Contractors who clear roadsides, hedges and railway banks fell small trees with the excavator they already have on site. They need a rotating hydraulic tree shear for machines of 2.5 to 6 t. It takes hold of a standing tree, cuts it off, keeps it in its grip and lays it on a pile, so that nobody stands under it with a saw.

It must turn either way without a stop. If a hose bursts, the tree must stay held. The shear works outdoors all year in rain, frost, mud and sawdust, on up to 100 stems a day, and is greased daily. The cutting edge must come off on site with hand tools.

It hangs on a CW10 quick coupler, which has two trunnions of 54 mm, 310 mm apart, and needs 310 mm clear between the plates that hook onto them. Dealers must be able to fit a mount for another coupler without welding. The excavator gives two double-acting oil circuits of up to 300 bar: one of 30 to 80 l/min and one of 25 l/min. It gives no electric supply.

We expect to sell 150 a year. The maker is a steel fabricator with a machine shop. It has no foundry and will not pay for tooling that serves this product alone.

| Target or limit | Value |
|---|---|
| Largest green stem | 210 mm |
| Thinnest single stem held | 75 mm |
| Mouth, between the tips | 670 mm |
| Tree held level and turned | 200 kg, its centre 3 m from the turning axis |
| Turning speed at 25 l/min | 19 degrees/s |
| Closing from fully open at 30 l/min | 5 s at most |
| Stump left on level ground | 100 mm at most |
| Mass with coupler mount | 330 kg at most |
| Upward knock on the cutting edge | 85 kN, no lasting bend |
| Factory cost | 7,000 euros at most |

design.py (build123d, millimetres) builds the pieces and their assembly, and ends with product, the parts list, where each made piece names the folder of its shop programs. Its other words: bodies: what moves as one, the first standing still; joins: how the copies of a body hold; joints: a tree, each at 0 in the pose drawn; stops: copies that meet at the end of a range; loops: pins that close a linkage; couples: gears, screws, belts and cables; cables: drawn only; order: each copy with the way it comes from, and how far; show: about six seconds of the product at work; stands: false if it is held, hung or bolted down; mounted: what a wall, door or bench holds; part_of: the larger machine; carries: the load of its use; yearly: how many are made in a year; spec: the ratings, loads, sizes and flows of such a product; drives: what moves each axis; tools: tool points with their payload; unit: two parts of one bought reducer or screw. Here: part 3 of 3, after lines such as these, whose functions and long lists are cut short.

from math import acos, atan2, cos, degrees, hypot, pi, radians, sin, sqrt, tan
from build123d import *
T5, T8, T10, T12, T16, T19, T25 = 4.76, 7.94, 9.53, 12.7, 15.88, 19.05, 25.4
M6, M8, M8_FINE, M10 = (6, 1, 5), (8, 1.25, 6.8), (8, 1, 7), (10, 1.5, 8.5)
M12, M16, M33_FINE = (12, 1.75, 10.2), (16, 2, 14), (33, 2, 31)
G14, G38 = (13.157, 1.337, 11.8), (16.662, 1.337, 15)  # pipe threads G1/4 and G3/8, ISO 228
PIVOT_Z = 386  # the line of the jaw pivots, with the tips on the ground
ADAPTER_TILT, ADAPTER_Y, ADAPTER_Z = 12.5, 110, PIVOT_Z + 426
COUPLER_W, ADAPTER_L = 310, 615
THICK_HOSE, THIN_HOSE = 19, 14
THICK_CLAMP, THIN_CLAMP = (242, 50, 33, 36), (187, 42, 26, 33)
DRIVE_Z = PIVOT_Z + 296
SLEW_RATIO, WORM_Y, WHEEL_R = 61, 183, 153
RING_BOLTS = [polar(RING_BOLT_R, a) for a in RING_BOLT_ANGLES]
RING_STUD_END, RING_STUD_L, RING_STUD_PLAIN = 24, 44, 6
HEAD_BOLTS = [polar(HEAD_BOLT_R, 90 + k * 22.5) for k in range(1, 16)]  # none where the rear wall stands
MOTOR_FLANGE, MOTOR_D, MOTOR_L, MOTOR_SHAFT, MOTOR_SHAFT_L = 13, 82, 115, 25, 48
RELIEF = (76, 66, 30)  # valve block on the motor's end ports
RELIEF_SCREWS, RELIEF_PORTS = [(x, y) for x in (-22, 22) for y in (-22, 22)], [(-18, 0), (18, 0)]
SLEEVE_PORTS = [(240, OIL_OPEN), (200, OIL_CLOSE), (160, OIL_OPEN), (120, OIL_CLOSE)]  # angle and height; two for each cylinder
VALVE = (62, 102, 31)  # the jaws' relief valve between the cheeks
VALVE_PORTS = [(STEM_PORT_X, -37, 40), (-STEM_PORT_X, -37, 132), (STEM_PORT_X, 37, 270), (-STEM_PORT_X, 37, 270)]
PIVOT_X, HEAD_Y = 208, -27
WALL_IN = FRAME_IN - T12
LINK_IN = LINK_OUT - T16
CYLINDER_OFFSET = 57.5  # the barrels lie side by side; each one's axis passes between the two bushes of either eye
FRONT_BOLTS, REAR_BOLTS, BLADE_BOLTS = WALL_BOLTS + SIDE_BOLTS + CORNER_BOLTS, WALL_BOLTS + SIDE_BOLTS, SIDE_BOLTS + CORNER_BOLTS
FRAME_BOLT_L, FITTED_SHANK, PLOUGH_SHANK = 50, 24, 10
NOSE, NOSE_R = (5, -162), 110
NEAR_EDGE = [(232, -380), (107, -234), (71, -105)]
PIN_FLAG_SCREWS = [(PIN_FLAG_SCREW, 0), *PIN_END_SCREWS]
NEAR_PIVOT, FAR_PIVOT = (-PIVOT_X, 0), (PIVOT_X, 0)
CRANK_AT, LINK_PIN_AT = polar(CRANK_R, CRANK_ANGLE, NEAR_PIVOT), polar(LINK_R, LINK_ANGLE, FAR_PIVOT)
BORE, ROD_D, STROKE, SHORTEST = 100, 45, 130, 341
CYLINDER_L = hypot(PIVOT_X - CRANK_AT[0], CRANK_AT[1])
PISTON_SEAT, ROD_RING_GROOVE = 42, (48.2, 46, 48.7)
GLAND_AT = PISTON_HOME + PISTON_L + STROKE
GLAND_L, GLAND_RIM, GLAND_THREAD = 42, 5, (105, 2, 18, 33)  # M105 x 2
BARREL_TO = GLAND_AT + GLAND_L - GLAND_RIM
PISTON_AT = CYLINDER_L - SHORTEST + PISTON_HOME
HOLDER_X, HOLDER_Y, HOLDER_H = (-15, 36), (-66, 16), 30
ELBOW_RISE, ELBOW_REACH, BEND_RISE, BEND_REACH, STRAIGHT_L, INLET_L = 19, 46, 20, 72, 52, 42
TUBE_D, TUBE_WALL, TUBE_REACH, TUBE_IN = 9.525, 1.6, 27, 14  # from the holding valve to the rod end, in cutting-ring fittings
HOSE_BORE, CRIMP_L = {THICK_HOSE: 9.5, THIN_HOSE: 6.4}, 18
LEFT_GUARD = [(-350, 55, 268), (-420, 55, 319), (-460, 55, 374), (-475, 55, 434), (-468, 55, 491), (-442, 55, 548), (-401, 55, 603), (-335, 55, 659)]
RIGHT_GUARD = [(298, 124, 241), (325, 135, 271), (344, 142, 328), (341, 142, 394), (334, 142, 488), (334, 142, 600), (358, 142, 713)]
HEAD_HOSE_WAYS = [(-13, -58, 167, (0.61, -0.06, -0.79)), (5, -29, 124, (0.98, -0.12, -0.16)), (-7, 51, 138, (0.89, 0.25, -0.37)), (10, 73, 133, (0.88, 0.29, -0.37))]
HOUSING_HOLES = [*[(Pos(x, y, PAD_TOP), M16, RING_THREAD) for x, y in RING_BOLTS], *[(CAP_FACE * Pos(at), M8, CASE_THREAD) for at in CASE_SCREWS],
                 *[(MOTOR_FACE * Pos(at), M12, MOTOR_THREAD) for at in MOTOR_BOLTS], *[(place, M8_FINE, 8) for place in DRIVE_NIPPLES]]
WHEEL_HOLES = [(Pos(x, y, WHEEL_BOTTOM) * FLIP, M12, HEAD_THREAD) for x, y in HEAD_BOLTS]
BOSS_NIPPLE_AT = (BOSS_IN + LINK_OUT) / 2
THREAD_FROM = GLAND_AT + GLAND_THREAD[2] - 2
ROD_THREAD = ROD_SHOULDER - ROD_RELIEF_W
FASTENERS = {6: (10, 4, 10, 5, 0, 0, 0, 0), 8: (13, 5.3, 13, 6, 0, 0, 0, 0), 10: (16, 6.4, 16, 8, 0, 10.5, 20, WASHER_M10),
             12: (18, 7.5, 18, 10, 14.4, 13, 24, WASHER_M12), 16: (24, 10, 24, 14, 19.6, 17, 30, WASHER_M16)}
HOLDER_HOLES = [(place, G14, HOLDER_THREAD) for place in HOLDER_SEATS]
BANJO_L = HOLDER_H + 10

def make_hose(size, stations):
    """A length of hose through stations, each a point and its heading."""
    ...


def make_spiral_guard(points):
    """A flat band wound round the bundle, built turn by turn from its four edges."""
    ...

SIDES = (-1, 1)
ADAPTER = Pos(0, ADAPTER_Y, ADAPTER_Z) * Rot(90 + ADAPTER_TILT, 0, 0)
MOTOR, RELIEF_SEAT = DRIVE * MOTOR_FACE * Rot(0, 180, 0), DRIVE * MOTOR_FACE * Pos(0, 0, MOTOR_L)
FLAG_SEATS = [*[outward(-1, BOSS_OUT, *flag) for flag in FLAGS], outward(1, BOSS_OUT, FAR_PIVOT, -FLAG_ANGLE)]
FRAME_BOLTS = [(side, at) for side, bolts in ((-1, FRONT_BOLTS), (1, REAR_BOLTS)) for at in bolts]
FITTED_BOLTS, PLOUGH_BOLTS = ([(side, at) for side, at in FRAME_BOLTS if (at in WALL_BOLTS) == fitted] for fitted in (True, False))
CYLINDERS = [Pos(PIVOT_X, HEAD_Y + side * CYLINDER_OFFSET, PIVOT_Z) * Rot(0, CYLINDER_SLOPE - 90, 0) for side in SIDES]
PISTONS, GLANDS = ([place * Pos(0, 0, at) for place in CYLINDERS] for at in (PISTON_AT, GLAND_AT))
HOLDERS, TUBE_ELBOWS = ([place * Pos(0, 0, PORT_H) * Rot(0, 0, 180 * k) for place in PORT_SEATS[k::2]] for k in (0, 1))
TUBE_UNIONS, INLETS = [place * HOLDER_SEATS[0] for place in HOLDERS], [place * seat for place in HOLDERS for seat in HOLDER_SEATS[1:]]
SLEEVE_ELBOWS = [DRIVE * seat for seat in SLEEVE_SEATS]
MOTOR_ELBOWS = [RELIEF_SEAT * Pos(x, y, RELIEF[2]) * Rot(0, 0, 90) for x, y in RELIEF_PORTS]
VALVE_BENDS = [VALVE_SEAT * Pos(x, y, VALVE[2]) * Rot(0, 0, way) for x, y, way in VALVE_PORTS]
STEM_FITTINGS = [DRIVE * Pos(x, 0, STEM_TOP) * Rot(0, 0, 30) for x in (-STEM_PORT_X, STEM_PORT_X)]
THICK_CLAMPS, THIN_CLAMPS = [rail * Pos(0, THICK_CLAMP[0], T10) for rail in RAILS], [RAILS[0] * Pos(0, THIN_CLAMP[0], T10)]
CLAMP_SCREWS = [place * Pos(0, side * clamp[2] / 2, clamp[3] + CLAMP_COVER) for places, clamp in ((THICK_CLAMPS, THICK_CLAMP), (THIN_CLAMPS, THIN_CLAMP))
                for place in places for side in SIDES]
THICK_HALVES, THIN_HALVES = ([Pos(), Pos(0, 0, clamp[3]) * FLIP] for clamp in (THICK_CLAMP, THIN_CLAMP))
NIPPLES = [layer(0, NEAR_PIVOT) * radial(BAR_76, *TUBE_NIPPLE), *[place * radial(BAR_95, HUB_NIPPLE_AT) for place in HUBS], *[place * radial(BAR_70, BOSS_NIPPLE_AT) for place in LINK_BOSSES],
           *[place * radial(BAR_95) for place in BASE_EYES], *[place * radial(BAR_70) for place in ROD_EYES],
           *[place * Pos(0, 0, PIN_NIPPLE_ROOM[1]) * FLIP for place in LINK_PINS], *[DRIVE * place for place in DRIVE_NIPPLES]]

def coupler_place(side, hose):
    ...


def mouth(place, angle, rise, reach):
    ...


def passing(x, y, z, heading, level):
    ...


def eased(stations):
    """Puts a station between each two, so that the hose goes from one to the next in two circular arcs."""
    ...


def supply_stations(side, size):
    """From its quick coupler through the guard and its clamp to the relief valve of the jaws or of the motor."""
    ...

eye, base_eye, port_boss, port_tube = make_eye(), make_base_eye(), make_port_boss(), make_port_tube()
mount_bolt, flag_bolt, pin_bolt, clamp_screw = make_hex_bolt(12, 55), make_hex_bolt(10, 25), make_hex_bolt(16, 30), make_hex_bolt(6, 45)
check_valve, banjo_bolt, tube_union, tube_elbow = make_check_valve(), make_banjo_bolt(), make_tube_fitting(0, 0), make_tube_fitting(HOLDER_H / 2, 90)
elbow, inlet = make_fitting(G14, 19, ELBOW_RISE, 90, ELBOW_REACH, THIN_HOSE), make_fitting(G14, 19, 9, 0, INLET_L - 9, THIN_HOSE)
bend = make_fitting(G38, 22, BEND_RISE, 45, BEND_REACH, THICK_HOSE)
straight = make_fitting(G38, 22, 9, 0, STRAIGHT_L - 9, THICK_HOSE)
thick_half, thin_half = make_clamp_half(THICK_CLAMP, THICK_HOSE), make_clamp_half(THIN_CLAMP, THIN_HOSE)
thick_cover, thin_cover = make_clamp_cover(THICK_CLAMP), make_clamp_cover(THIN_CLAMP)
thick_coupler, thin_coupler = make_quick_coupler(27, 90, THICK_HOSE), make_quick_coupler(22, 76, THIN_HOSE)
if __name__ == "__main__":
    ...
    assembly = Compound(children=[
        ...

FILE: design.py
        *[place * Pos(0, 0, TUBE_REACH - TUBE_IN) * port_tube for place in TUBE_UNIONS],  # Port tube
        *[place * tube_elbow for place in TUBE_ELBOWS],  # Tube elbow
        *[place * inlet for place in INLETS],  # Inlet fitting
        *[place * elbow for place in SLEEVE_ELBOWS + MOTOR_ELBOWS],  # Elbow
        *[place * bend for place in VALVE_BENDS],  # Bent fitting
        *[place * straight for place in STEM_FITTINGS],  # Straight fitting
        *[place * half * thick_half for half in THICK_HALVES for place in THICK_CLAMPS],  # Large clamp half
        *[place * half * thin_half for half in THIN_HALVES for place in THIN_CLAMPS],  # Small clamp half
        *[place * Pos(0, 0, THICK_CLAMP[3]) * thick_cover for place in THICK_CLAMPS],  # Large clamp cover
        *[place * Pos(0, 0, THIN_CLAMP[3]) * thin_cover for place in THIN_CLAMPS],  # Small clamp cover
        *[place * clamp_screw for place in CLAMP_SCREWS],  # Clamp screw
        make_hose(THICK_HOSE, supply_stations(-1, THICK_HOSE)),  # Left jaw hose-1
        make_hose(THICK_HOSE, supply_stations(1, THICK_HOSE)),  # Right jaw hose-1
        make_hose(THIN_HOSE, supply_stations(-1, THIN_HOSE)),  # Left motor hose-1
        make_hose(THIN_HOSE, supply_stations(1, THIN_HOSE)),  # Right motor hose-1
        Pos(0, 0, ADAPTER_Z) * make_spiral_guard(LEFT_GUARD),  # Left spiral guard-1
        Pos(0, 0, ADAPTER_Z) * make_spiral_guard(RIGHT_GUARD),  # Right spiral guard-1
        *[coupler_place(side, THICK_HOSE) * thick_coupler for side in SIDES],  # Large quick coupler
        *[coupler_place(side, THIN_HOSE) * thin_coupler for side in SIDES],  # Small quick coupler
    ])


# ================================================================ product
def copies(name, *numbers):
    return [f"{name}-{number}" for number in numbers]


def every(name, count):
    return copies(name, *range(1, count + 1))


def head_point(at, y=HEAD_Y):
    return [at[0], y, PIVOT_Z + at[1]]


def way(place, direction=(0, 0, 1)):
    return [round(v, 5) for v in (place * Pos(direction)).position - place.position]


def put(names, side=None, travel=60, **more):
    return {"put": [names] if isinstance(names, str) else names, **({"from": list(side), "travel": travel} if side else {}), **more}


def group(name, *steps):
    return {"group": name, "steps": list(steps)}


def made(name, material, finish, **more):
    return name, {"folder": name.lower().replace(" ", "_"), "material": material, "finish": finish, **more}


def bought(name, article, **more):
    return name, {"bought": article, **more}


def inside(place, along):
    return list((place * Pos(0, 0, along)).position)


def thread(size, start, end, male=False, place=Pos()):
    return {"male": male, "d": size[0], "pitch": size[1], "from": inside(place, start), "to": inside(place, end)}


def tapped_holes(holes):
    return [thread(size, 0, -depth, place=place) for place, size, depth in holes]


def rods(stroke):
    return {"front rod": stroke, "rear rod": stroke}


ROD_IN, ROD_OUT = SHORTEST - CYLINDER_L, SHORTEST + STROKE - CYLINDER_L
WORKING_BAR = 300
S355, WEAR_STEEL, CHROME_MOLY, IRON = "structural steel S355", "wear steel 450 HB", "alloy steel 42CrMo4", "ductile iron"
BLACK, ORANGE, BRIGHT, ZINC = "#141518 paint", "#e8601c paint", "steel", "zinc steel"
UP, DOWN, LEFT, RIGHT, FRONT, REAR = (0, 0, 1), (0, 0, -1), (-1, 0, 0), (1, 0, 0), (0, -1, 0), (0, 1, 0)
ADAPTER_FRONT, ADAPTER_REAR = way(ADAPTER), way(ADAPTER, DOWN)
ROD_WAY, ROD_BACK, ROD_SIDE = way(CYLINDERS[0]), way(CYLINDERS[0], DOWN), way(CYLINDERS[0], RIGHT)
ENDS = ((1, "front", FRONT, REAR), (2, "rear", REAR, FRONT))  # number, name, outward and inward
BRONZE_BUSH = {"material": "phosphor bronze", "finish": "bronze"}
NBR = {"material": "rubber NBR", "finish": "black rubber"}
PU = {"material": "TPU", "finish": "#2a5caa plastic"}
PLATED = {"material": "mild steel S235", "finish": ZINC}
PP = {"material": "PP", "finish": "black plastic"}
STEEL_BUSH = {"material": "case-hardening steel 16MnCr5", "finish": "blackened steel"}
BOLT_STEEL = {"material": "bolt steel 23MnB4", "finish": ZINC}
MOTOR_NAME = "orbital hydraulic motor 125 cm3, 175 bar, SAE A, end ports"
SLEW_NAME = "enclosed 9 inch slew drive, worm gearbox 61:1, 6.5 kN m out, 34 kN m tilting, 49 kg"
MOTOR_BAR = 150


def fitting_thread(size):
    return [thread(size, 0, -0.68 * size[0], male=True)]


def hose_end(body, place, angle, rise, reach, leaving):
    """Where a hose meets its fitting, and its heading there."""
    end = mouth(place, angle, rise, reach)
    return [body, list(end.position), way(end, UP if leaving else DOWN)]


def oil_way(start, end, bar=WORKING_BAR):
    return {"of": "hydraulic oil", "bar": bar, "in": start, "out": end, "bore": 5}


def in_elbow(place):
    return inside(mouth(place, 90, ELBOW_RISE, ELBOW_REACH), -CRIMP_L - 2)


def hose(size, *through):
    return {"d": size, "finish": "black rubber", "through": list(through)}

def swung_hose(start, at, end):
    """A hose that turns in one wide bend from fitting to fitting; it straightens a little as the cylinder swings down."""
    bend = eased([tuple(map(Vector, start[1:])), passing(*at, PIVOT_Z)])
    return hose(THIN_HOSE, *[[start[0], list(point), list(heading)] for point, heading in bend], end)


def hanging_hose(start, end):
    """A hose that bends from its 45 degree fitting until it hangs plumb over the swivel's port."""
    (body, (_, y, z), _), (_, (x, plumb, _), _) = start, end
    return hose(THICK_HOSE, start, [body, [x, plumb, z - (plumb - y) / tan(radians(45 / 2))], list(DOWN)], end)


def cylinder_steps(n, name, out, into):
    return [
        group(f"{name} barrel", put(f"Barrel-{n}"), put(copies("Port boss", 2 * n - 1, 2 * n), ROD_SIDE), put(f"Barrel cap-{n}", ROD_BACK), put(f"Base eye-{n}", ROD_BACK),
              put(f"Base bush-{2 * n - 1}", REAR), put(f"Base bush-{2 * n}", FRONT), put(f"Grease nipple-{5 + n}", way(NIPPLES[4 + n]), 30)),
        group(f"{name} gland", put(f"Gland-{n}"), put([f"Backup ring-{n}", f"Gland ring-{n}", f"Rod seal-{n}", f"Wiper-{n}"], in_place="opened")),
        group(f"{name} piston", put(f"Piston-{n}"), put([f"Piston seal-{n}", f"Guide ring-{n}"], in_place="opened"), put(f"Rod ring-{n}", in_place="opened")),
        group(f"{name} rod", put(f"Rod-{n}"), put(f"Eye-{n}", ROD_WAY), put(f"Rod bush-{2 * n - 1}", REAR), put(f"Rod bush-{2 * n}", FRONT),
              put(f"Grease nipple-{7 + n}", ROD_SIDE, 30), put(f"Nipple cap-{n}", ROD_SIDE, 30),
              put(f"@{name} gland", ROD_BACK, 240), put(f"@{name} piston", ROD_BACK, 80), put(f"Piston screw-{n}", ROD_SIDE, 30)),
        group(f"{name} valve", put(f"Check valve-{n}"), put([f"Tube union-{n}", *copies("Inlet fitting", 2 * n - 1, 2 * n)], ROD_WAY, 30), put(f"Port tube-{n}", ROD_WAY, 30)),
        group(f"{name} cylinder", put(f"@{name} barrel"), put(f"@{name} rod", ROD_WAY, 180), put(f"Tube elbow-{n}", ROD_SIDE, 30),
              put(f"@{name} valve", ROD_BACK, 40), put(f"Banjo bolt-{n}", ROD_SIDE)),
        group(f"{name} link", put(f"Link-{n}"), put(f"Link boss-{n}", into), put(f"Boss bush-{2 * n - 1}", into), put([f"Boss bush-{2 * n}", f"Link bush-{n}"], out),
              put(f"Grease nipple-{3 + n}", way(NIPPLES[2 + n]), 30)),
        group(f"{name} link pin", put(f"Link pin-{n}"), put(f"Pin flag-{n}", out, 20), put(copies("Pin screw", 3 * n - 1, 3 * n), out, 30), put(f"Grease nipple-{9 + n}", into, 30)),
        group(f"{name} frame", put(f"Frame plate-{n}"), put(copies("Axle boss", 2 * n - 1, 2 * n), out)),
        group(f"{name} stub", put(f"Stub axle-{n}"), put(f"Axle flag-{1 + n}", out)),
    ]


def frame_bolts(end, side):
    """The bolts of the front (-1) or rear (1) frame plate, left (-1) or right (1) of its middle."""
    return [f"{name}-{k}" for name, bolts in (("Wall bolt", FITTED_BOLTS), ("Plough bolt", PLOUGH_BOLTS))
            for k, (at_end, (x, _)) in enumerate(bolts, 1) if at_end == end and (x > 0) == (side > 0)]


def lock_nut(name, size):
    return bought(name, f"full-height lock nut ISO 7040 M{size[0]}, class 10", threads=[thread(size, 0, 0.75 * FASTENERS[size[0]][4])], **BOLT_STEEL)


FRONT_FRAME, REAR_FRAME = range(1, len(FRONT_BOLTS) + 1), range(len(FRONT_BOLTS) + 1, len(FRAME_BOLTS) + 1)

product = {
    "name": "Rotating hydraulic tree shear, 210 mm cut",
    "yearly": 150,
    "stands": False,
    "part_of": "excavator",
    "mounted": every("Hook plate", 2),
    "pieces": dict([
        *[made(name, S355, BLACK) for name in ("Adapter plate", "Hook plate", "Clamp rail", "Bracket flange", "Back plate", "Cheek", "Foot plate", "Valve rail",
                                               "Head flange", "Front wall", "Rear wall", "Gusset", "Axle boss", "Axle flag", "Barrel cap", "Port boss")],
        *[made(name, CHROME_MOLY, BLACK) for name in ("Link boss", "Base eye", "Eye")],
        *[made(name, WEAR_STEEL, BLACK) for name in ("Frame plate", "Trunk support", "Grip rib", "Link")],
        made("Hub", S355, ORANGE),
        *[made(name, CHROME_MOLY, ORANGE) for name in ("Near brace", "Far brace")],
        made("Crank collar", S355, ORANGE),
        *[made(name, WEAR_STEEL, ORANGE) for name in ("Near tine", "Far tine", "Link lug")],
        *[made(name, S355, ZINC) for name in ("End washer", "Pin flag", "Sleeve retainer", "Port tube")],
        *[made(name, CHROME_MOLY, BRIGHT) for name in ("Axle sleeve", "Crank pin", "Link pin")],
        *[made(name, CHROME_MOLY, "blackened steel") for name in ("Axle", "Stub axle")],
        made("Pivot tube", CHROME_MOLY, ORANGE),
        made("Swivel stem", "steel C45", "chrome"),
        made("Swivel sleeve", IRON, BLACK),
        made("Blade", WEAR_STEEL, "#6f6d68 steel"),  # about 45 HRC as sold; it is sharpened with a grinder
        made("Barrel", S355, BLACK, threads=[thread(GLAND_THREAD, THREAD_FROM, BARREL_TO)]),
        made("Gland", IRON, BLACK, threads=[thread(GLAND_THREAD, *GLAND_THREAD[2:], male=True)]),
        made("Rod", CHROME_MOLY, "chrome", threads=[thread(M33_FINE, 0, ROD_THREAD, male=True)]),
        made("Piston", CHROME_MOLY, BRIGHT, threads=[thread(M33_FINE, 0, PISTON_SEAT)]),
        bought("Slew housing", SLEW_NAME, material=IRON, finish=BLACK, grams=31000, threads=tapped_holes(HOUSING_HOLES)),
        bought("Worm wheel", SLEW_NAME, material=CHROME_MOLY, finish=BRIGHT, grams=13000, threads=tapped_holes(WHEEL_HOLES)),
        bought("Worm", SLEW_NAME, material=CHROME_MOLY, finish="blackened steel", grams=4000),
        bought("End cap", SLEW_NAME, material=IRON, finish=BLACK, grams=1000),
        # Screws are class 10.9; screws without a lock nut, the studs and the glands are set with thread locker
        *[bought(name, article, finish=ZINC) for name, article in (
            ("Mount bolt", "ISO4017 M12x55"), ("Mount washer", "ISO7089 M12"), ("Ring washer", "ISO7089 M16"), ("Motor bolt", "ISO4762 M12x30"), ("Relief screw", "ISO4762 M8x40"),
            ("Stem screw", "ISO4762 M8x30"), ("Retainer screw", "ISO4762 M8x16"), ("Valve screw", "ISO4762 M8x40"), ("Head bolt", "ISO4762 M12x35"), ("Frame washer", "ISO7089 M12"),
            ("Flag washer", "ISO7089 M10"), ("Flag bolt", "ISO4017 M10x25"), ("Pin bolt", "ISO4017 M16x30"), ("Pin screw", "ISO10642 M8x16"), ("Clamp screw", "ISO4017 M6x45"))],
        bought("Cap screw", "ISO4762 M8x25", finish="blackened steel"),
        bought("Piston screw", "ISO4026 M6x12", finish="blackened steel"),
        *[lock_nut(name, size) for name, size in (("Mount nut", M12), ("Frame nut", M12), ("Ring nut", M16))],
        bought("Ring stud", "stud M16 x 44 with a hexagon socket, class 10.9", **BOLT_STEEL,
               threads=[thread(M16, 0, -RING_STUD_END, male=True), thread(M16, RING_STUD_PLAIN, RING_STUD_L, male=True)]),
        bought("Wall bolt", "hexagon fitted bolt DIN 610 M12 x 50, class 10.9", threads=[thread(M12, -FITTED_SHANK, -FRAME_BOLT_L, male=True)], **BOLT_STEEL),
        bought("Plough bolt", "countersunk square-neck plough bolt DIN 608 M12 x 50, class 10.9", threads=[thread(M12, -PLOUGH_SHANK, -FRAME_BOLT_L, male=True)], **BOLT_STEEL),
        bought("Dowel", "ISO2338 10x24"),
        # The O-rings are static seals, of NBR of 90 Shore A
        bought("Gland ring", "ORING 95x3", **NBR),
        bought("Backup ring", "split back-up ring ISO 3601-4, 95.2 x 100 x 1.4, scarf-cut", material="PTFE", finish="white plastic", flexible=True),
        bought("Rod ring", "ORING 44.5x2", **NBR),
        bought("Port ring", "ORING 10x2", **NBR),
        bought("Swivel ring", "polyurethane rotary seal for centre joints 60 x 70 x 4.5, 350 bar", **PU),
        bought("Swivel guide", "split guide ring 60 x 63 x 5.6", material="PTFE", finish="#b9822f plastic", flexible=True),
        bought("Rod seal", "U-cup rod seal 45 x 55 x 7, 400 bar", **PU),
        bought("Wiper", "rod wiper seal 45 x 53 x 4.6", **PU),
        bought("Piston seal", "piston seal 100 x 89 x 4.2, 400 bar", **PU),
        bought("Guide ring", "split guide ring 100 x 97 x 9.7", material="PTFE", finish="#b9822f plastic", flexible=True),
        bought("Motor", MOTOR_NAME, material="cast iron", finish=BLACK, grams=5350, threads=[thread(M8, -MOTOR_L, 14 - MOTOR_L, place=Pos(at)) for at in RELIEF_SCREWS]),
        bought("Motor shaft", MOTOR_NAME, material=CHROME_MOLY, finish=BRIGHT, grams=550),
        bought("Key", "parallel key DIN 6885 A 8 x 7 x 28", material="steel C45", finish=BRIGHT),
        bought("Relief valve", f"cross-port relief valve {MOTOR_BAR} bar, G1/4", material="mild steel S235", finish=BLACK, grams=1100,
               threads=[thread(G14, RELIEF[2], RELIEF[2] - 12, place=Pos(at)) for at in RELIEF_PORTS]),
        bought("Jaw relief valve", f"in-line cross-port relief valve {WORKING_BAR} bar, G3/8", material="mild steel S235", finish=BLACK, grams=1300,
               threads=[thread(G38, VALVE[2], VALVE[2] - 14, place=Pos(x, y)) for x, y, _ in VALVE_PORTS]),
        bought("Check valve", "banjo-mounted counterbalance valve G1/4: pilot-opened check with relief at 350 bar", material="mild steel S235", finish=BLACK, grams=850,
               threads=tapped_holes(HOLDER_HOLES)),
        bought("Banjo bolt", "banjo bolt G1/4 with two bonded seals, 400 bar", threads=[thread(G14, 2 - HOLDER_H, -BANJO_L, male=True)], **PLATED),
        bought("Tube union", "cutting-ring stud coupling G1/4 for 3/8 inch tube, 400 bar", threads=fitting_thread(G14), **PLATED),
        bought("Tube elbow", "adjustable cutting-ring elbow G1/4 for 3/8 inch tube, 400 bar", threads=fitting_thread(G14), **PLATED),
        bought("Tube bush", "bronze bush 45 x 55 x 50", **BRONZE_BUSH),
        *[bought(name, "bronze bush 75 x 80 x 30", **BRONZE_BUSH) for name in ("Hub bush", "Base bush")],
        bought("Rod bush", "case-hardened steel bush 45 x 55 x 35 with grease grooves, 60 HRC", **STEEL_BUSH),
        *[bought(name, "case-hardened steel bush 45 x 55 x 25 with grease grooves, 60 HRC", **STEEL_BUSH) for name in ("Boss bush", "Link bush")],
        bought("Thrust washer", "bronze thrust washer 45 x 76 x 1.5", **BRONZE_BUSH),
        bought("Hub washer", "bronze thrust washer 75 x 95 x 1.5", **BRONZE_BUSH),
        bought("Grease nipple", "grease nipple DIN 71412 A M8x1", threads=[thread(M8_FINE, 0, -5.5, male=True)], **PLATED),
        bought("Nipple cap", "grease nipple cap", material="TPE", finish="#c0281e plastic"),
        bought("Elbow", "crimped hose fitting, 90 degree elbow G1/4, 400 bar", threads=fitting_thread(G14), **PLATED),
        bought("Inlet fitting", "crimped hose fitting, straight G1/4, 400 bar", threads=fitting_thread(G14), **PLATED),
        bought("Bent fitting", "crimped hose fitting, 45 degree elbow G3/8, 400 bar", threads=fitting_thread(G38), **PLATED),
        bought("Straight fitting", "crimped hose fitting, straight G3/8, 400 bar", threads=fitting_thread(G38), **PLATED),
        bought("Large clamp half", "hose clamp half DIN 3015, 19 mm", **PP),
        bought("Small clamp half", "hose clamp half DIN 3015, 14 mm", **PP),
        bought("Large clamp cover", "cover plate DIN 3015 for a 19 mm clamp", **PLATED),
        bought("Small clamp cover", "cover plate DIN 3015 for a 14 mm clamp", **PLATED),
        *[bought(f"{side} {use} hose", f"compact wire-braided hydraulic hose ISO 18752, {size} inch, 420 bar, least bend radius {radius}, cut to length", **NBR)
          for side in ("Left", "Right") for use, size, radius in (("jaw", "3/8", 65), ("motor", "1/4", 50))],
        *[bought(f"{side} spiral guard", "spiral hose guard, 33 mm bore, cut to length", material="HDPE", finish="black plastic", flexible=True) for side in ("Left", "Right")],
        bought("Large quick coupler", "flat-face quick coupler plug ISO 16028, 3/8 inch, 350 bar", **PLATED),
        bought("Small quick coupler", "flat-face quick coupler plug ISO 16028, 1/4 inch, 350 bar", **PLATED),
    ]),
    "bodies": {
        "mount": ["Slew housing-1"],
        "worm": ["Worm-1", "Motor shaft-1", "Key-1"],
        "head": ["Worm wheel-1", "Swivel sleeve-1", *every("Swivel ring", 3), *every("Elbow", len(SLEEVE_PORTS)), "Head flange-1", *every("Head bolt", len(HEAD_BOLTS)),
                 "Front wall-1", "Rear wall-1", "Trunk support-1", *every("Axle boss", 4), "Blade-1", "Axle-1", "Axle sleeve-1",
                 *every("Wall bolt", len(FITTED_BOLTS)), *every("Plough bolt", len(PLOUGH_BOLTS)), *every("Frame washer", len(FRAME_BOLTS)), *every("Frame nut", len(FRAME_BOLTS)),
                 *[copy for name in ("Axle flag", "Flag washer", "Flag bolt") for copy in every(name, len(FLAG_SEATS))],
                 *[copy for name in ("Swivel guide", "Dowel", "Gusset", "Grip rib", "Frame plate", "Stub axle", "Thrust washer", "Hub washer") for copy in every(name, 2)]],
        "near jaw": [*every("Near tine", 3), "Pivot tube-1", *every("Near brace", 2), *every("Crank collar", 2), *every("Tube bush", 2), "Crank pin-1",
                     *every("End washer", 2), *every("Pin bolt", 2), "Grease nipple-1"],
        "far jaw": [*[copy for name in ("Far tine", "Hub", "Link pin", "Pin flag") for copy in every(name, 2)], "Far brace-1", *every("Link lug", 4), *every("Hub bush", 4),
                    *every("Pin screw", 2 * len(PIN_FLAG_SCREWS)), *copies("Grease nipple", 2, 3, 10, 11)],
        **{f"{name} link": [f"Link-{n}", f"Link boss-{n}", *copies("Boss bush", 2 * n - 1, 2 * n), f"Link bush-{n}", f"Grease nipple-{3 + n}"] for n, name, *_ in ENDS},
        **{f"{name} barrel": [*[f"{piece}-{n}" for piece in ("Barrel", "Barrel cap", "Base eye", "Gland", "Gland ring", "Backup ring", "Rod seal", "Wiper", "Check valve", "Banjo bolt",
                                                             "Tube union", "Port tube", "Tube elbow")], f"Grease nipple-{5 + n}",
                              *[copy for piece in ("Port boss", "Base bush", "Inlet fitting") for copy in copies(piece, 2 * n - 1, 2 * n)]] for n, name, *_ in ENDS},
        **{f"{name} rod": [*[f"{piece}-{n}" for piece in ("Rod", "Eye", "Piston", "Piston seal", "Guide ring", "Rod ring", "Piston screw", "Nipple cap")],
                           *copies("Rod bush", 2 * n - 1, 2 * n), f"Grease nipple-{7 + n}"] for n, name, *_ in ENDS},
    },
    "joins": [
        # MAG fillet welds; those on the cylinders fill their bevels, and the caps' seams are dressed flush
        *[[a, b, "weld"] for n in (1, 2) for a, b in (
            ("Adapter plate-1", f"Hook plate-{n}"), (f"Hook plate-{n}", f"Clamp rail-{n}"), ("Bracket flange-1", f"Cheek-{n}"), ("Back plate-1", f"Cheek-{n}"), ("Foot plate-1", f"Cheek-{n}"),
            ("Head flange-1", f"Gusset-{n}"), ("Front wall-1", f"Gusset-{n}"), ("Trunk support-1", f"Grip rib-{n}"),
            (f"Frame plate-{n}", f"Axle boss-{2 * n - 1}"), (f"Frame plate-{n}", f"Axle boss-{2 * n}"),
            (f"Stub axle-{n}", f"Axle flag-{1 + n}"), (f"Near tine-{2 * n - 1}", f"Near brace-{n}"), ("Near tine-2", f"Near brace-{n}"), (f"Near tine-{2 * n - 1}", f"Crank collar-{n}"),
            (f"Far tine-{n}", f"Hub-{n}"), (f"Link lug-{n}", f"Hub-{n}"), (f"Link lug-{2 + n}", f"Hub-{n}"), (f"Link lug-{2 + n}", f"Far tine-{n}"),
            (f"Far tine-{n}", "Far brace-1"), (f"Link-{n}", f"Link boss-{n}"),
            (f"Barrel-{n}", f"Barrel cap-{n}"), (f"Barrel cap-{n}", f"Base eye-{n}"), (f"Barrel-{n}", f"Port boss-{2 * n - 1}"), (f"Barrel-{n}", f"Port boss-{2 * n}"), (f"Rod-{n}", f"Eye-{n}"))],
        *[[plate, wall, "weld"] for plate in ("Head flange-1", "Trunk support-1", *every("Grip rib", 2)) for wall in ("Front wall-1", "Rear wall-1")],
        *[["Pivot tube-1", tine, "weld"] for tine in every("Near tine", 3)], ["Axle-1", "Axle flag-1", "weld"],
        ["Bracket flange-1", "Foot plate-1", "weld"], ["Bracket flange-1", "Back plate-1", "weld"], ["Foot plate-1", "Valve rail-1", "weld"], ["Adapter plate-1", "Clamp rail-2", "weld"],
        *[[f"{bush}-{k}", f"{seat}-{(k + 1) // 2}", "press"] for bush, seat in (("Hub bush", "Hub"), ("Boss bush", "Link boss"), ("Base bush", "Base eye"), ("Rod bush", "Eye")) for k in range(1, 5)],
        *[[a, b, "press"] for n in (1, 2) for a, b in ((f"Tube bush-{n}", "Pivot tube-1"), (f"Link bush-{n}", f"Link-{n}"), (f"Dowel-{n}", "Worm wheel-1"))],
        *[[f"Nipple cap-{n}", f"Grease nipple-{7 + n}", "snap"] for n in (1, 2)],
        # A coupler is screwed onto a hose end that is crimped, and a guard only springs round its two hoses
        *[join for n, side in ((1, "Left"), (2, "Right")) for use, coupler, fitting in (("jaw", "Large", f"Bent fitting-{n}"), ("motor", "Small", f"Elbow-{4 + n}"))
          for join in ([f"{side} {use} hose-1", f"{coupler} quick coupler-{n}", "crimp"], [f"{side} {use} hose-1", fitting, "crimp"], [f"{side} spiral guard-1", f"{side} {use} hose-1", "tie"])],
    ],
    "joints": [
        {"name": "rotation", "type": "hinge", "on": "mount", "moves": "head", "at": [0, 0, DRIVE_Z], "axis": UP},
        {"name": "worm", "type": "hinge", "on": "mount", "moves": "worm", "at": [0, WORM_Y, DRIVE_Z], "axis": RIGHT},
        # The cylinders' stroke swings the jaws through 87 and 83 degrees: 49 and 47 open from here, to 670 mm between the tips, and 37 and 36 further shut, which clamps a stem of 65 mm on the ribs
        {"name": "near jaw", "type": "hinge", "on": "head", "moves": "near jaw", "at": head_point(NEAR_PIVOT), "axis": FRONT},
        {"name": "far jaw", "type": "hinge", "on": "head", "moves": "far jaw", "at": head_point(FAR_PIVOT), "axis": REAR},
        *[joint for (_, name, *_), side in zip(ENDS, SIDES) for joint in (
            {"name": f"{name} link", "type": "hinge", "on": "near jaw", "moves": f"{name} link", "at": head_point(CRANK_AT, HEAD_Y + side * BOSS_NIPPLE_AT), "axis": FRONT},
            {"name": f"{name} barrel", "type": "hinge", "on": "head", "moves": f"{name} barrel", "at": head_point(FAR_PIVOT, HEAD_Y + side * CYLINDER_OFFSET), "axis": FRONT},
            {"name": f"{name} rod", "type": "slide", "on": f"{name} barrel", "moves": f"{name} rod", "at": list(GLANDS[side > 0].position), "axis": ROD_WAY, "range": [ROD_IN, ROD_OUT]})],
    ],
    "stops": [{"joint": f"{name} rod", "at": at, "between": [f"Piston-{n}", f"{end}-{n}"]} for n, name, *_ in ENDS for at, end in ((ROD_IN, "Barrel cap"), (ROD_OUT, "Gland"))],
    "loops": [loop for (_, name, *_), side in zip(ENDS, SIDES) for loop in (
        {"between": [f"{name} link", "far jaw"], "at": head_point(LINK_PIN_AT, HEAD_Y + side * (LINK_IN + T16 / 2)), "axis": FRONT},
        {"between": [f"{name} rod", "near jaw"], "at": head_point(CRANK_AT, HEAD_Y + side * CYLINDER_OFFSET), "axis": FRONT})],
    "couples": [{"follows": "worm", "drive": "rotation", "ratio": SLEW_RATIO, "between": ["Worm-1", "Worm wheel-1"], "unit": True}],
    "drives": [
        # 125 cm3 gives 242 N m at 140 bar and 258 at 150; the worm passes 40 % of it, 61 to 1; 25 l/min. A level tree of 200 kg, its centre 3 m out, takes 5900 N m
        {"joint": "rotation", "by": ["Motor-1", "Motor shaft-1"], "rated": 5900, "peak": 6300, "speed": 19},
        # Two cylinders in parallel work the jaws, at 250 and 300 bar: up to 44.8 kN m on the crank; 40 l/min
        # They draw a 210 mm stem onto the blade with 95 kN before friction where the cut is widest
        *[{"joint": f"{name} rod", "by": [f"Barrel-{n}", f"Piston-{n}"], "rated": 196300, "peak": 235600, "speed": 42} for n, name, *_ in ENDS],
    ],
    "tools": [{"on": "Near tine-2", "at": head_point((NEAR_EDGE[0][0] - PIVOT_X, NEAR_EDGE[0][1])), "payload_kg": 200}],
    "carries": [{"on": every("Near tine", 3) + every("Far tine", 2), "newtons": 2000}],
    # The excavator supplies two double-acting circuits; its spool valves and safety lever stop both. There is no electric part.
    # Jaws, 300 bar, 30 to 80 l/min: large quick couplers, 3/8 inch hoses, relief valve, swivel stem, ring grooves, four 1/4 inch hoses, a counterbalance valve on each cylinder.
    # That valve keeps the grip if a hose or the swivel fails, and lets oil out above 350 bar if the jaws are prised open.
    # Rotation, 150 bar, 25 l/min: small quick couplers, 1/4 inch hoses, cross-port relief valve, motor.
    # All hoses are of the compact kind, which may be bent to 50 mm (1/4 inch) and 65 mm (3/8 inch); none lies tighter than 70 mm.
    "cables": [
        *[hanging_hose(hose_end("mount", bend_place, 45, BEND_RISE, BEND_REACH, True), hose_end("mount", place, 0, 0, STRAIGHT_L, False))
          for bend_place, place in zip(VALVE_BENDS[2:], STEM_FITTINGS)],
        *[swung_hose(hose_end("head", SLEEVE_ELBOWS[k], 90, ELBOW_RISE, ELBOW_REACH, True), HEAD_HOSE_WAYS[k], hose_end(f"{name} barrel", INLETS[k], 0, 0, INLET_L, False))
          for n, name, *_ in ENDS for k in (2 * n - 2, 2 * n - 1)],
    ],
    "order": [
        group("adapter", put("Adapter plate-1"), put("Hook plate-1", LEFT), put("Hook plate-2", RIGHT), put(every("Clamp rail", 2), ADAPTER_FRONT)),
        group("bracket", put("Bracket flange-1"), put(every("Cheek", 2), UP), put("Foot plate-1", FRONT), put("Valve rail-1", REAR), put("Back plate-1", REAR),
              put("Swivel stem-1", DOWN), put(every("Stem screw", 4), DOWN)),
        group("motor", put(["Motor-1", "Motor shaft-1"]), put("Key-1", way(MOTOR, RIGHT), 20)),
        group("relief valve", put("Relief valve-1"), put(every("Port ring", 2), LEFT, 20)),
        group("sleeve", put("Swivel sleeve-1"), put(every("Swivel ring", 3) + every("Swivel guide", 2), in_place="opened"),
              *[put(f"Elbow-{k}", way(place), 30) for k, place in enumerate(SLEEVE_ELBOWS, 1)]),
        group("body", put("Head flange-1"), put(["Front wall-1", "Rear wall-1"], DOWN), put(every("Gusset", 2), (0, 0.7, -0.7), 40), put("Trunk support-1", DOWN),
              put(every("Grip rib", 2), DOWN)),
        group("near jaw", put("Pivot tube-1"), put("Near tine-2", FRONT, 200), put("Near brace-1", FRONT), put("Near brace-2", REAR), put("Near tine-1", FRONT), put("Near tine-3", REAR),
              put(["Crank collar-1", "Tube bush-1"], FRONT), put(["Crank collar-2", "Tube bush-2"], REAR), put("Grease nipple-1", way(NIPPLES[0]), 30)),
        group("far jaw", put("Far brace-1"),
              *[step for n, _, out, into in ENDS for step in (
                  put(f"Far tine-{n}", out), put(f"Hub-{n}", out, 80), put(f"Link lug-{2 + n}", out, 70), put(f"Link lug-{n}", out), put(f"Hub bush-{2 * n - 1}", into, 40),
                  put(f"Hub bush-{2 * n}", out, 40), put(f"Grease nipple-{1 + n}", way(NIPPLES[n]), 30))]),
        *[step for end in ENDS for step in cylinder_steps(*end)],
        group("axle", put("Axle-1"), put("Axle flag-1", FRONT)),
        put(["Slew housing-1", "Worm wheel-1", "Worm-1", "End cap-1"]), put(every("Cap screw", 4), LEFT),
        *[put(f"Grease nipple-{k}", way(NIPPLES[k - 1]), 30) for k in (12, 13)], put(every("Dowel", 2), DOWN, 30), put(every("Ring stud", len(RING_BOLTS)), UP),
        put("@bracket", UP, 170),
        # The nuts beside the cheeks come first, while a spanner has room
        *[put(copies(piece, *numbers), UP, 30) for numbers in ((1, 6, 7, 12), (2, 5, 8, 11), (3, 4, 9, 10)) for piece in ("Ring washer", "Ring nut")],
        put("@motor", RIGHT, 70), put(every("Motor bolt", 2), RIGHT), put("@relief valve", RIGHT), put(every("Relief screw", 4), RIGHT), put(copies("Elbow", 5, 6), RIGHT, 30),
        put(every("Straight fitting", 2), UP, 30),
        put("@sleeve", DOWN, 90), put("Sleeve retainer-1", DOWN), put(every("Retainer screw", 2), DOWN), put("@body", DOWN, 100),
        put("Head bolt-8", path=[[0, 0, -160], [220, 0, 0]]), put([bolt for bolt in every("Head bolt", len(HEAD_BOLTS)) if bolt != "Head bolt-8"], DOWN, 360),
        put("Blade-1", DOWN, 120),
        *[step for (_, name, out, into), numbers in zip(ENDS, (FRONT_FRAME, REAR_FRAME)) for step in (
            put(f"@{name} frame", out), *[put(frame_bolts(out[1], side), path=[[0, 75 * into[1], 0], [300 * side, 0, 0]]) for side in SIDES],
            *[put(copies(piece, *numbers), out, 50) for piece in ("Frame washer", "Frame nut")])],
        group("far jaw with links", put("@far jaw"),
              *[step for n, name, out, _ in ENDS for step in (put(f"@{name} link", LEFT, 120), put(f"@{name} link pin", out, 70), put(f"Pin screw-{3 * n - 2}", out))],
              put(["@front cylinder", "@rear cylinder"], ROD_SIDE, 120), put("Axle sleeve-1", FRONT, 360), *[put(f"Hub washer-{n}", out, 20) for n, _, out, _ in ENDS]),
        put("@far jaw with links", RIGHT, 520), *[put(f"@{name} stub", out, 110) for _, name, out, _ in ENDS],
        put("@near jaw", LEFT, 300), put(every("Thrust washer", 2), LEFT, 90), put("@axle", FRONT, 450),
        *[put(copies(piece, *numbers), out) for numbers, out in (((1, 2), FRONT), ((3,), REAR)) for piece in ("Flag washer", "Flag bolt")],
        put("Crank pin-1", FRONT, 360), *[put(f"{piece}-{n}", out) for piece in ("End washer", "Pin bolt") for n, _, out, _ in ENDS],
        put("Jaw relief valve-1", path=[[0, 30, 0], [0, 0, 260]]), put(every("Valve screw", 2), REAR),
        *[put(f"Bent fitting-{n}", path=[[0, 15, 0], [side * 120, 0, 0]]) for n, side in zip((1, 2), SIDES)], put(copies("Bent fitting", 3, 4), REAR, 15),
        put("@adapter", ADAPTER_REAR), put(every("Mount bolt", 8), ADAPTER_REAR, 70),
        *[put(every(piece, 8), path=[way(ADAPTER, (0, 0, 45)), way(ADAPTER, (0, ADAPTER_L, 0))]) for piece in ("Mount washer", "Mount nut")],
        put([*every("Large clamp half", 2), "Small clamp half-1"], ADAPTER_FRONT),
        *[put(f"{side} {use} hose-1", in_place="threaded") for side in ("Left", "Right") for use in ("jaw", "motor")],
        put([*copies("Large clamp half", 3, 4), "Small clamp half-2"], ADAPTER_FRONT),
        put([*every("Large clamp cover", 2), "Small clamp cover-1"], ADAPTER_FRONT), put(every("Clamp screw", len(CLAMP_SCREWS)), ADAPTER_FRONT),
        *[put([f"Large quick coupler-{n}", f"Small quick coupler-{n}"], way(coupler_place(side, THICK_HOSE)), 40) for n, side in zip((1, 2), SIDES)],
        put(["Left spiral guard-1", "Right spiral guard-1"], in_place="wound"),
    ],
    "show": [{"move": rods(ROD_IN), "seconds": 1.2}, {"move": {"rotation": 90}, "seconds": 1.8}, {"move": rods(ROD_OUT), "seconds": 1.5},
             {"move": {"rotation": 0}, "seconds": 1.8}, {"move": rods(0), "seconds": 0.6}],
    "spec": {
        "grams": 250000,
        "flows": [
            *[oil_way(inside(coupler_place(side, THICK_HOSE), 70), inside(mouth(place, 45, BEND_RISE, BEND_REACH), -2 * CRIMP_L)) for side, place in zip(SIDES, VALVE_BENDS[2:])],
            *[oil_way(inside(coupler_place(side, THIN_HOSE), 60), inside(RELIEF_SEAT * Pos(at), -5), MOTOR_BAR) for side, at in zip(SIDES, RELIEF_PORTS)],
            *[oil_way(inside(fitting, STRAIGHT_L - CRIMP_L - 2), in_elbow(place)) for fitting, place in zip(STEM_FITTINGS, SLEEVE_ELBOWS)],
            *[oil_way(inside(place, INLET_L - CRIMP_L - 2), inside(barrel_place * Pos(0, (BORE + ROD_D) / 4), at))
              for k, barrel_place in enumerate(CYLINDERS) for place, at in zip(INLETS[2 * k:], (GLAND_AT - 10, PISTON_AT - 10))],
        ],
        "loads": [*[{"in": barrel_name, "bar": WORKING_BAR} for barrel_name in every("Barrel", 2)], {"joint": "rotation", "newton_metres": 6300},
                  # A knock on the blade from outside; the jaws' own pull returns to their axles through the front frame plate
                  {"on": "Blade-1", "newtons": 85000, "way": UP, "at": head_point((NOSE[0], NOSE[1] - NOSE_R + 20), HEAD_Y - WALL_IN - 2)}],
        "work": [{"drive": "front rod", "by": "fluid", "out": "near jaw", "travel": 86, "newtons": 25e6, "rated": 471200}],
    },
}
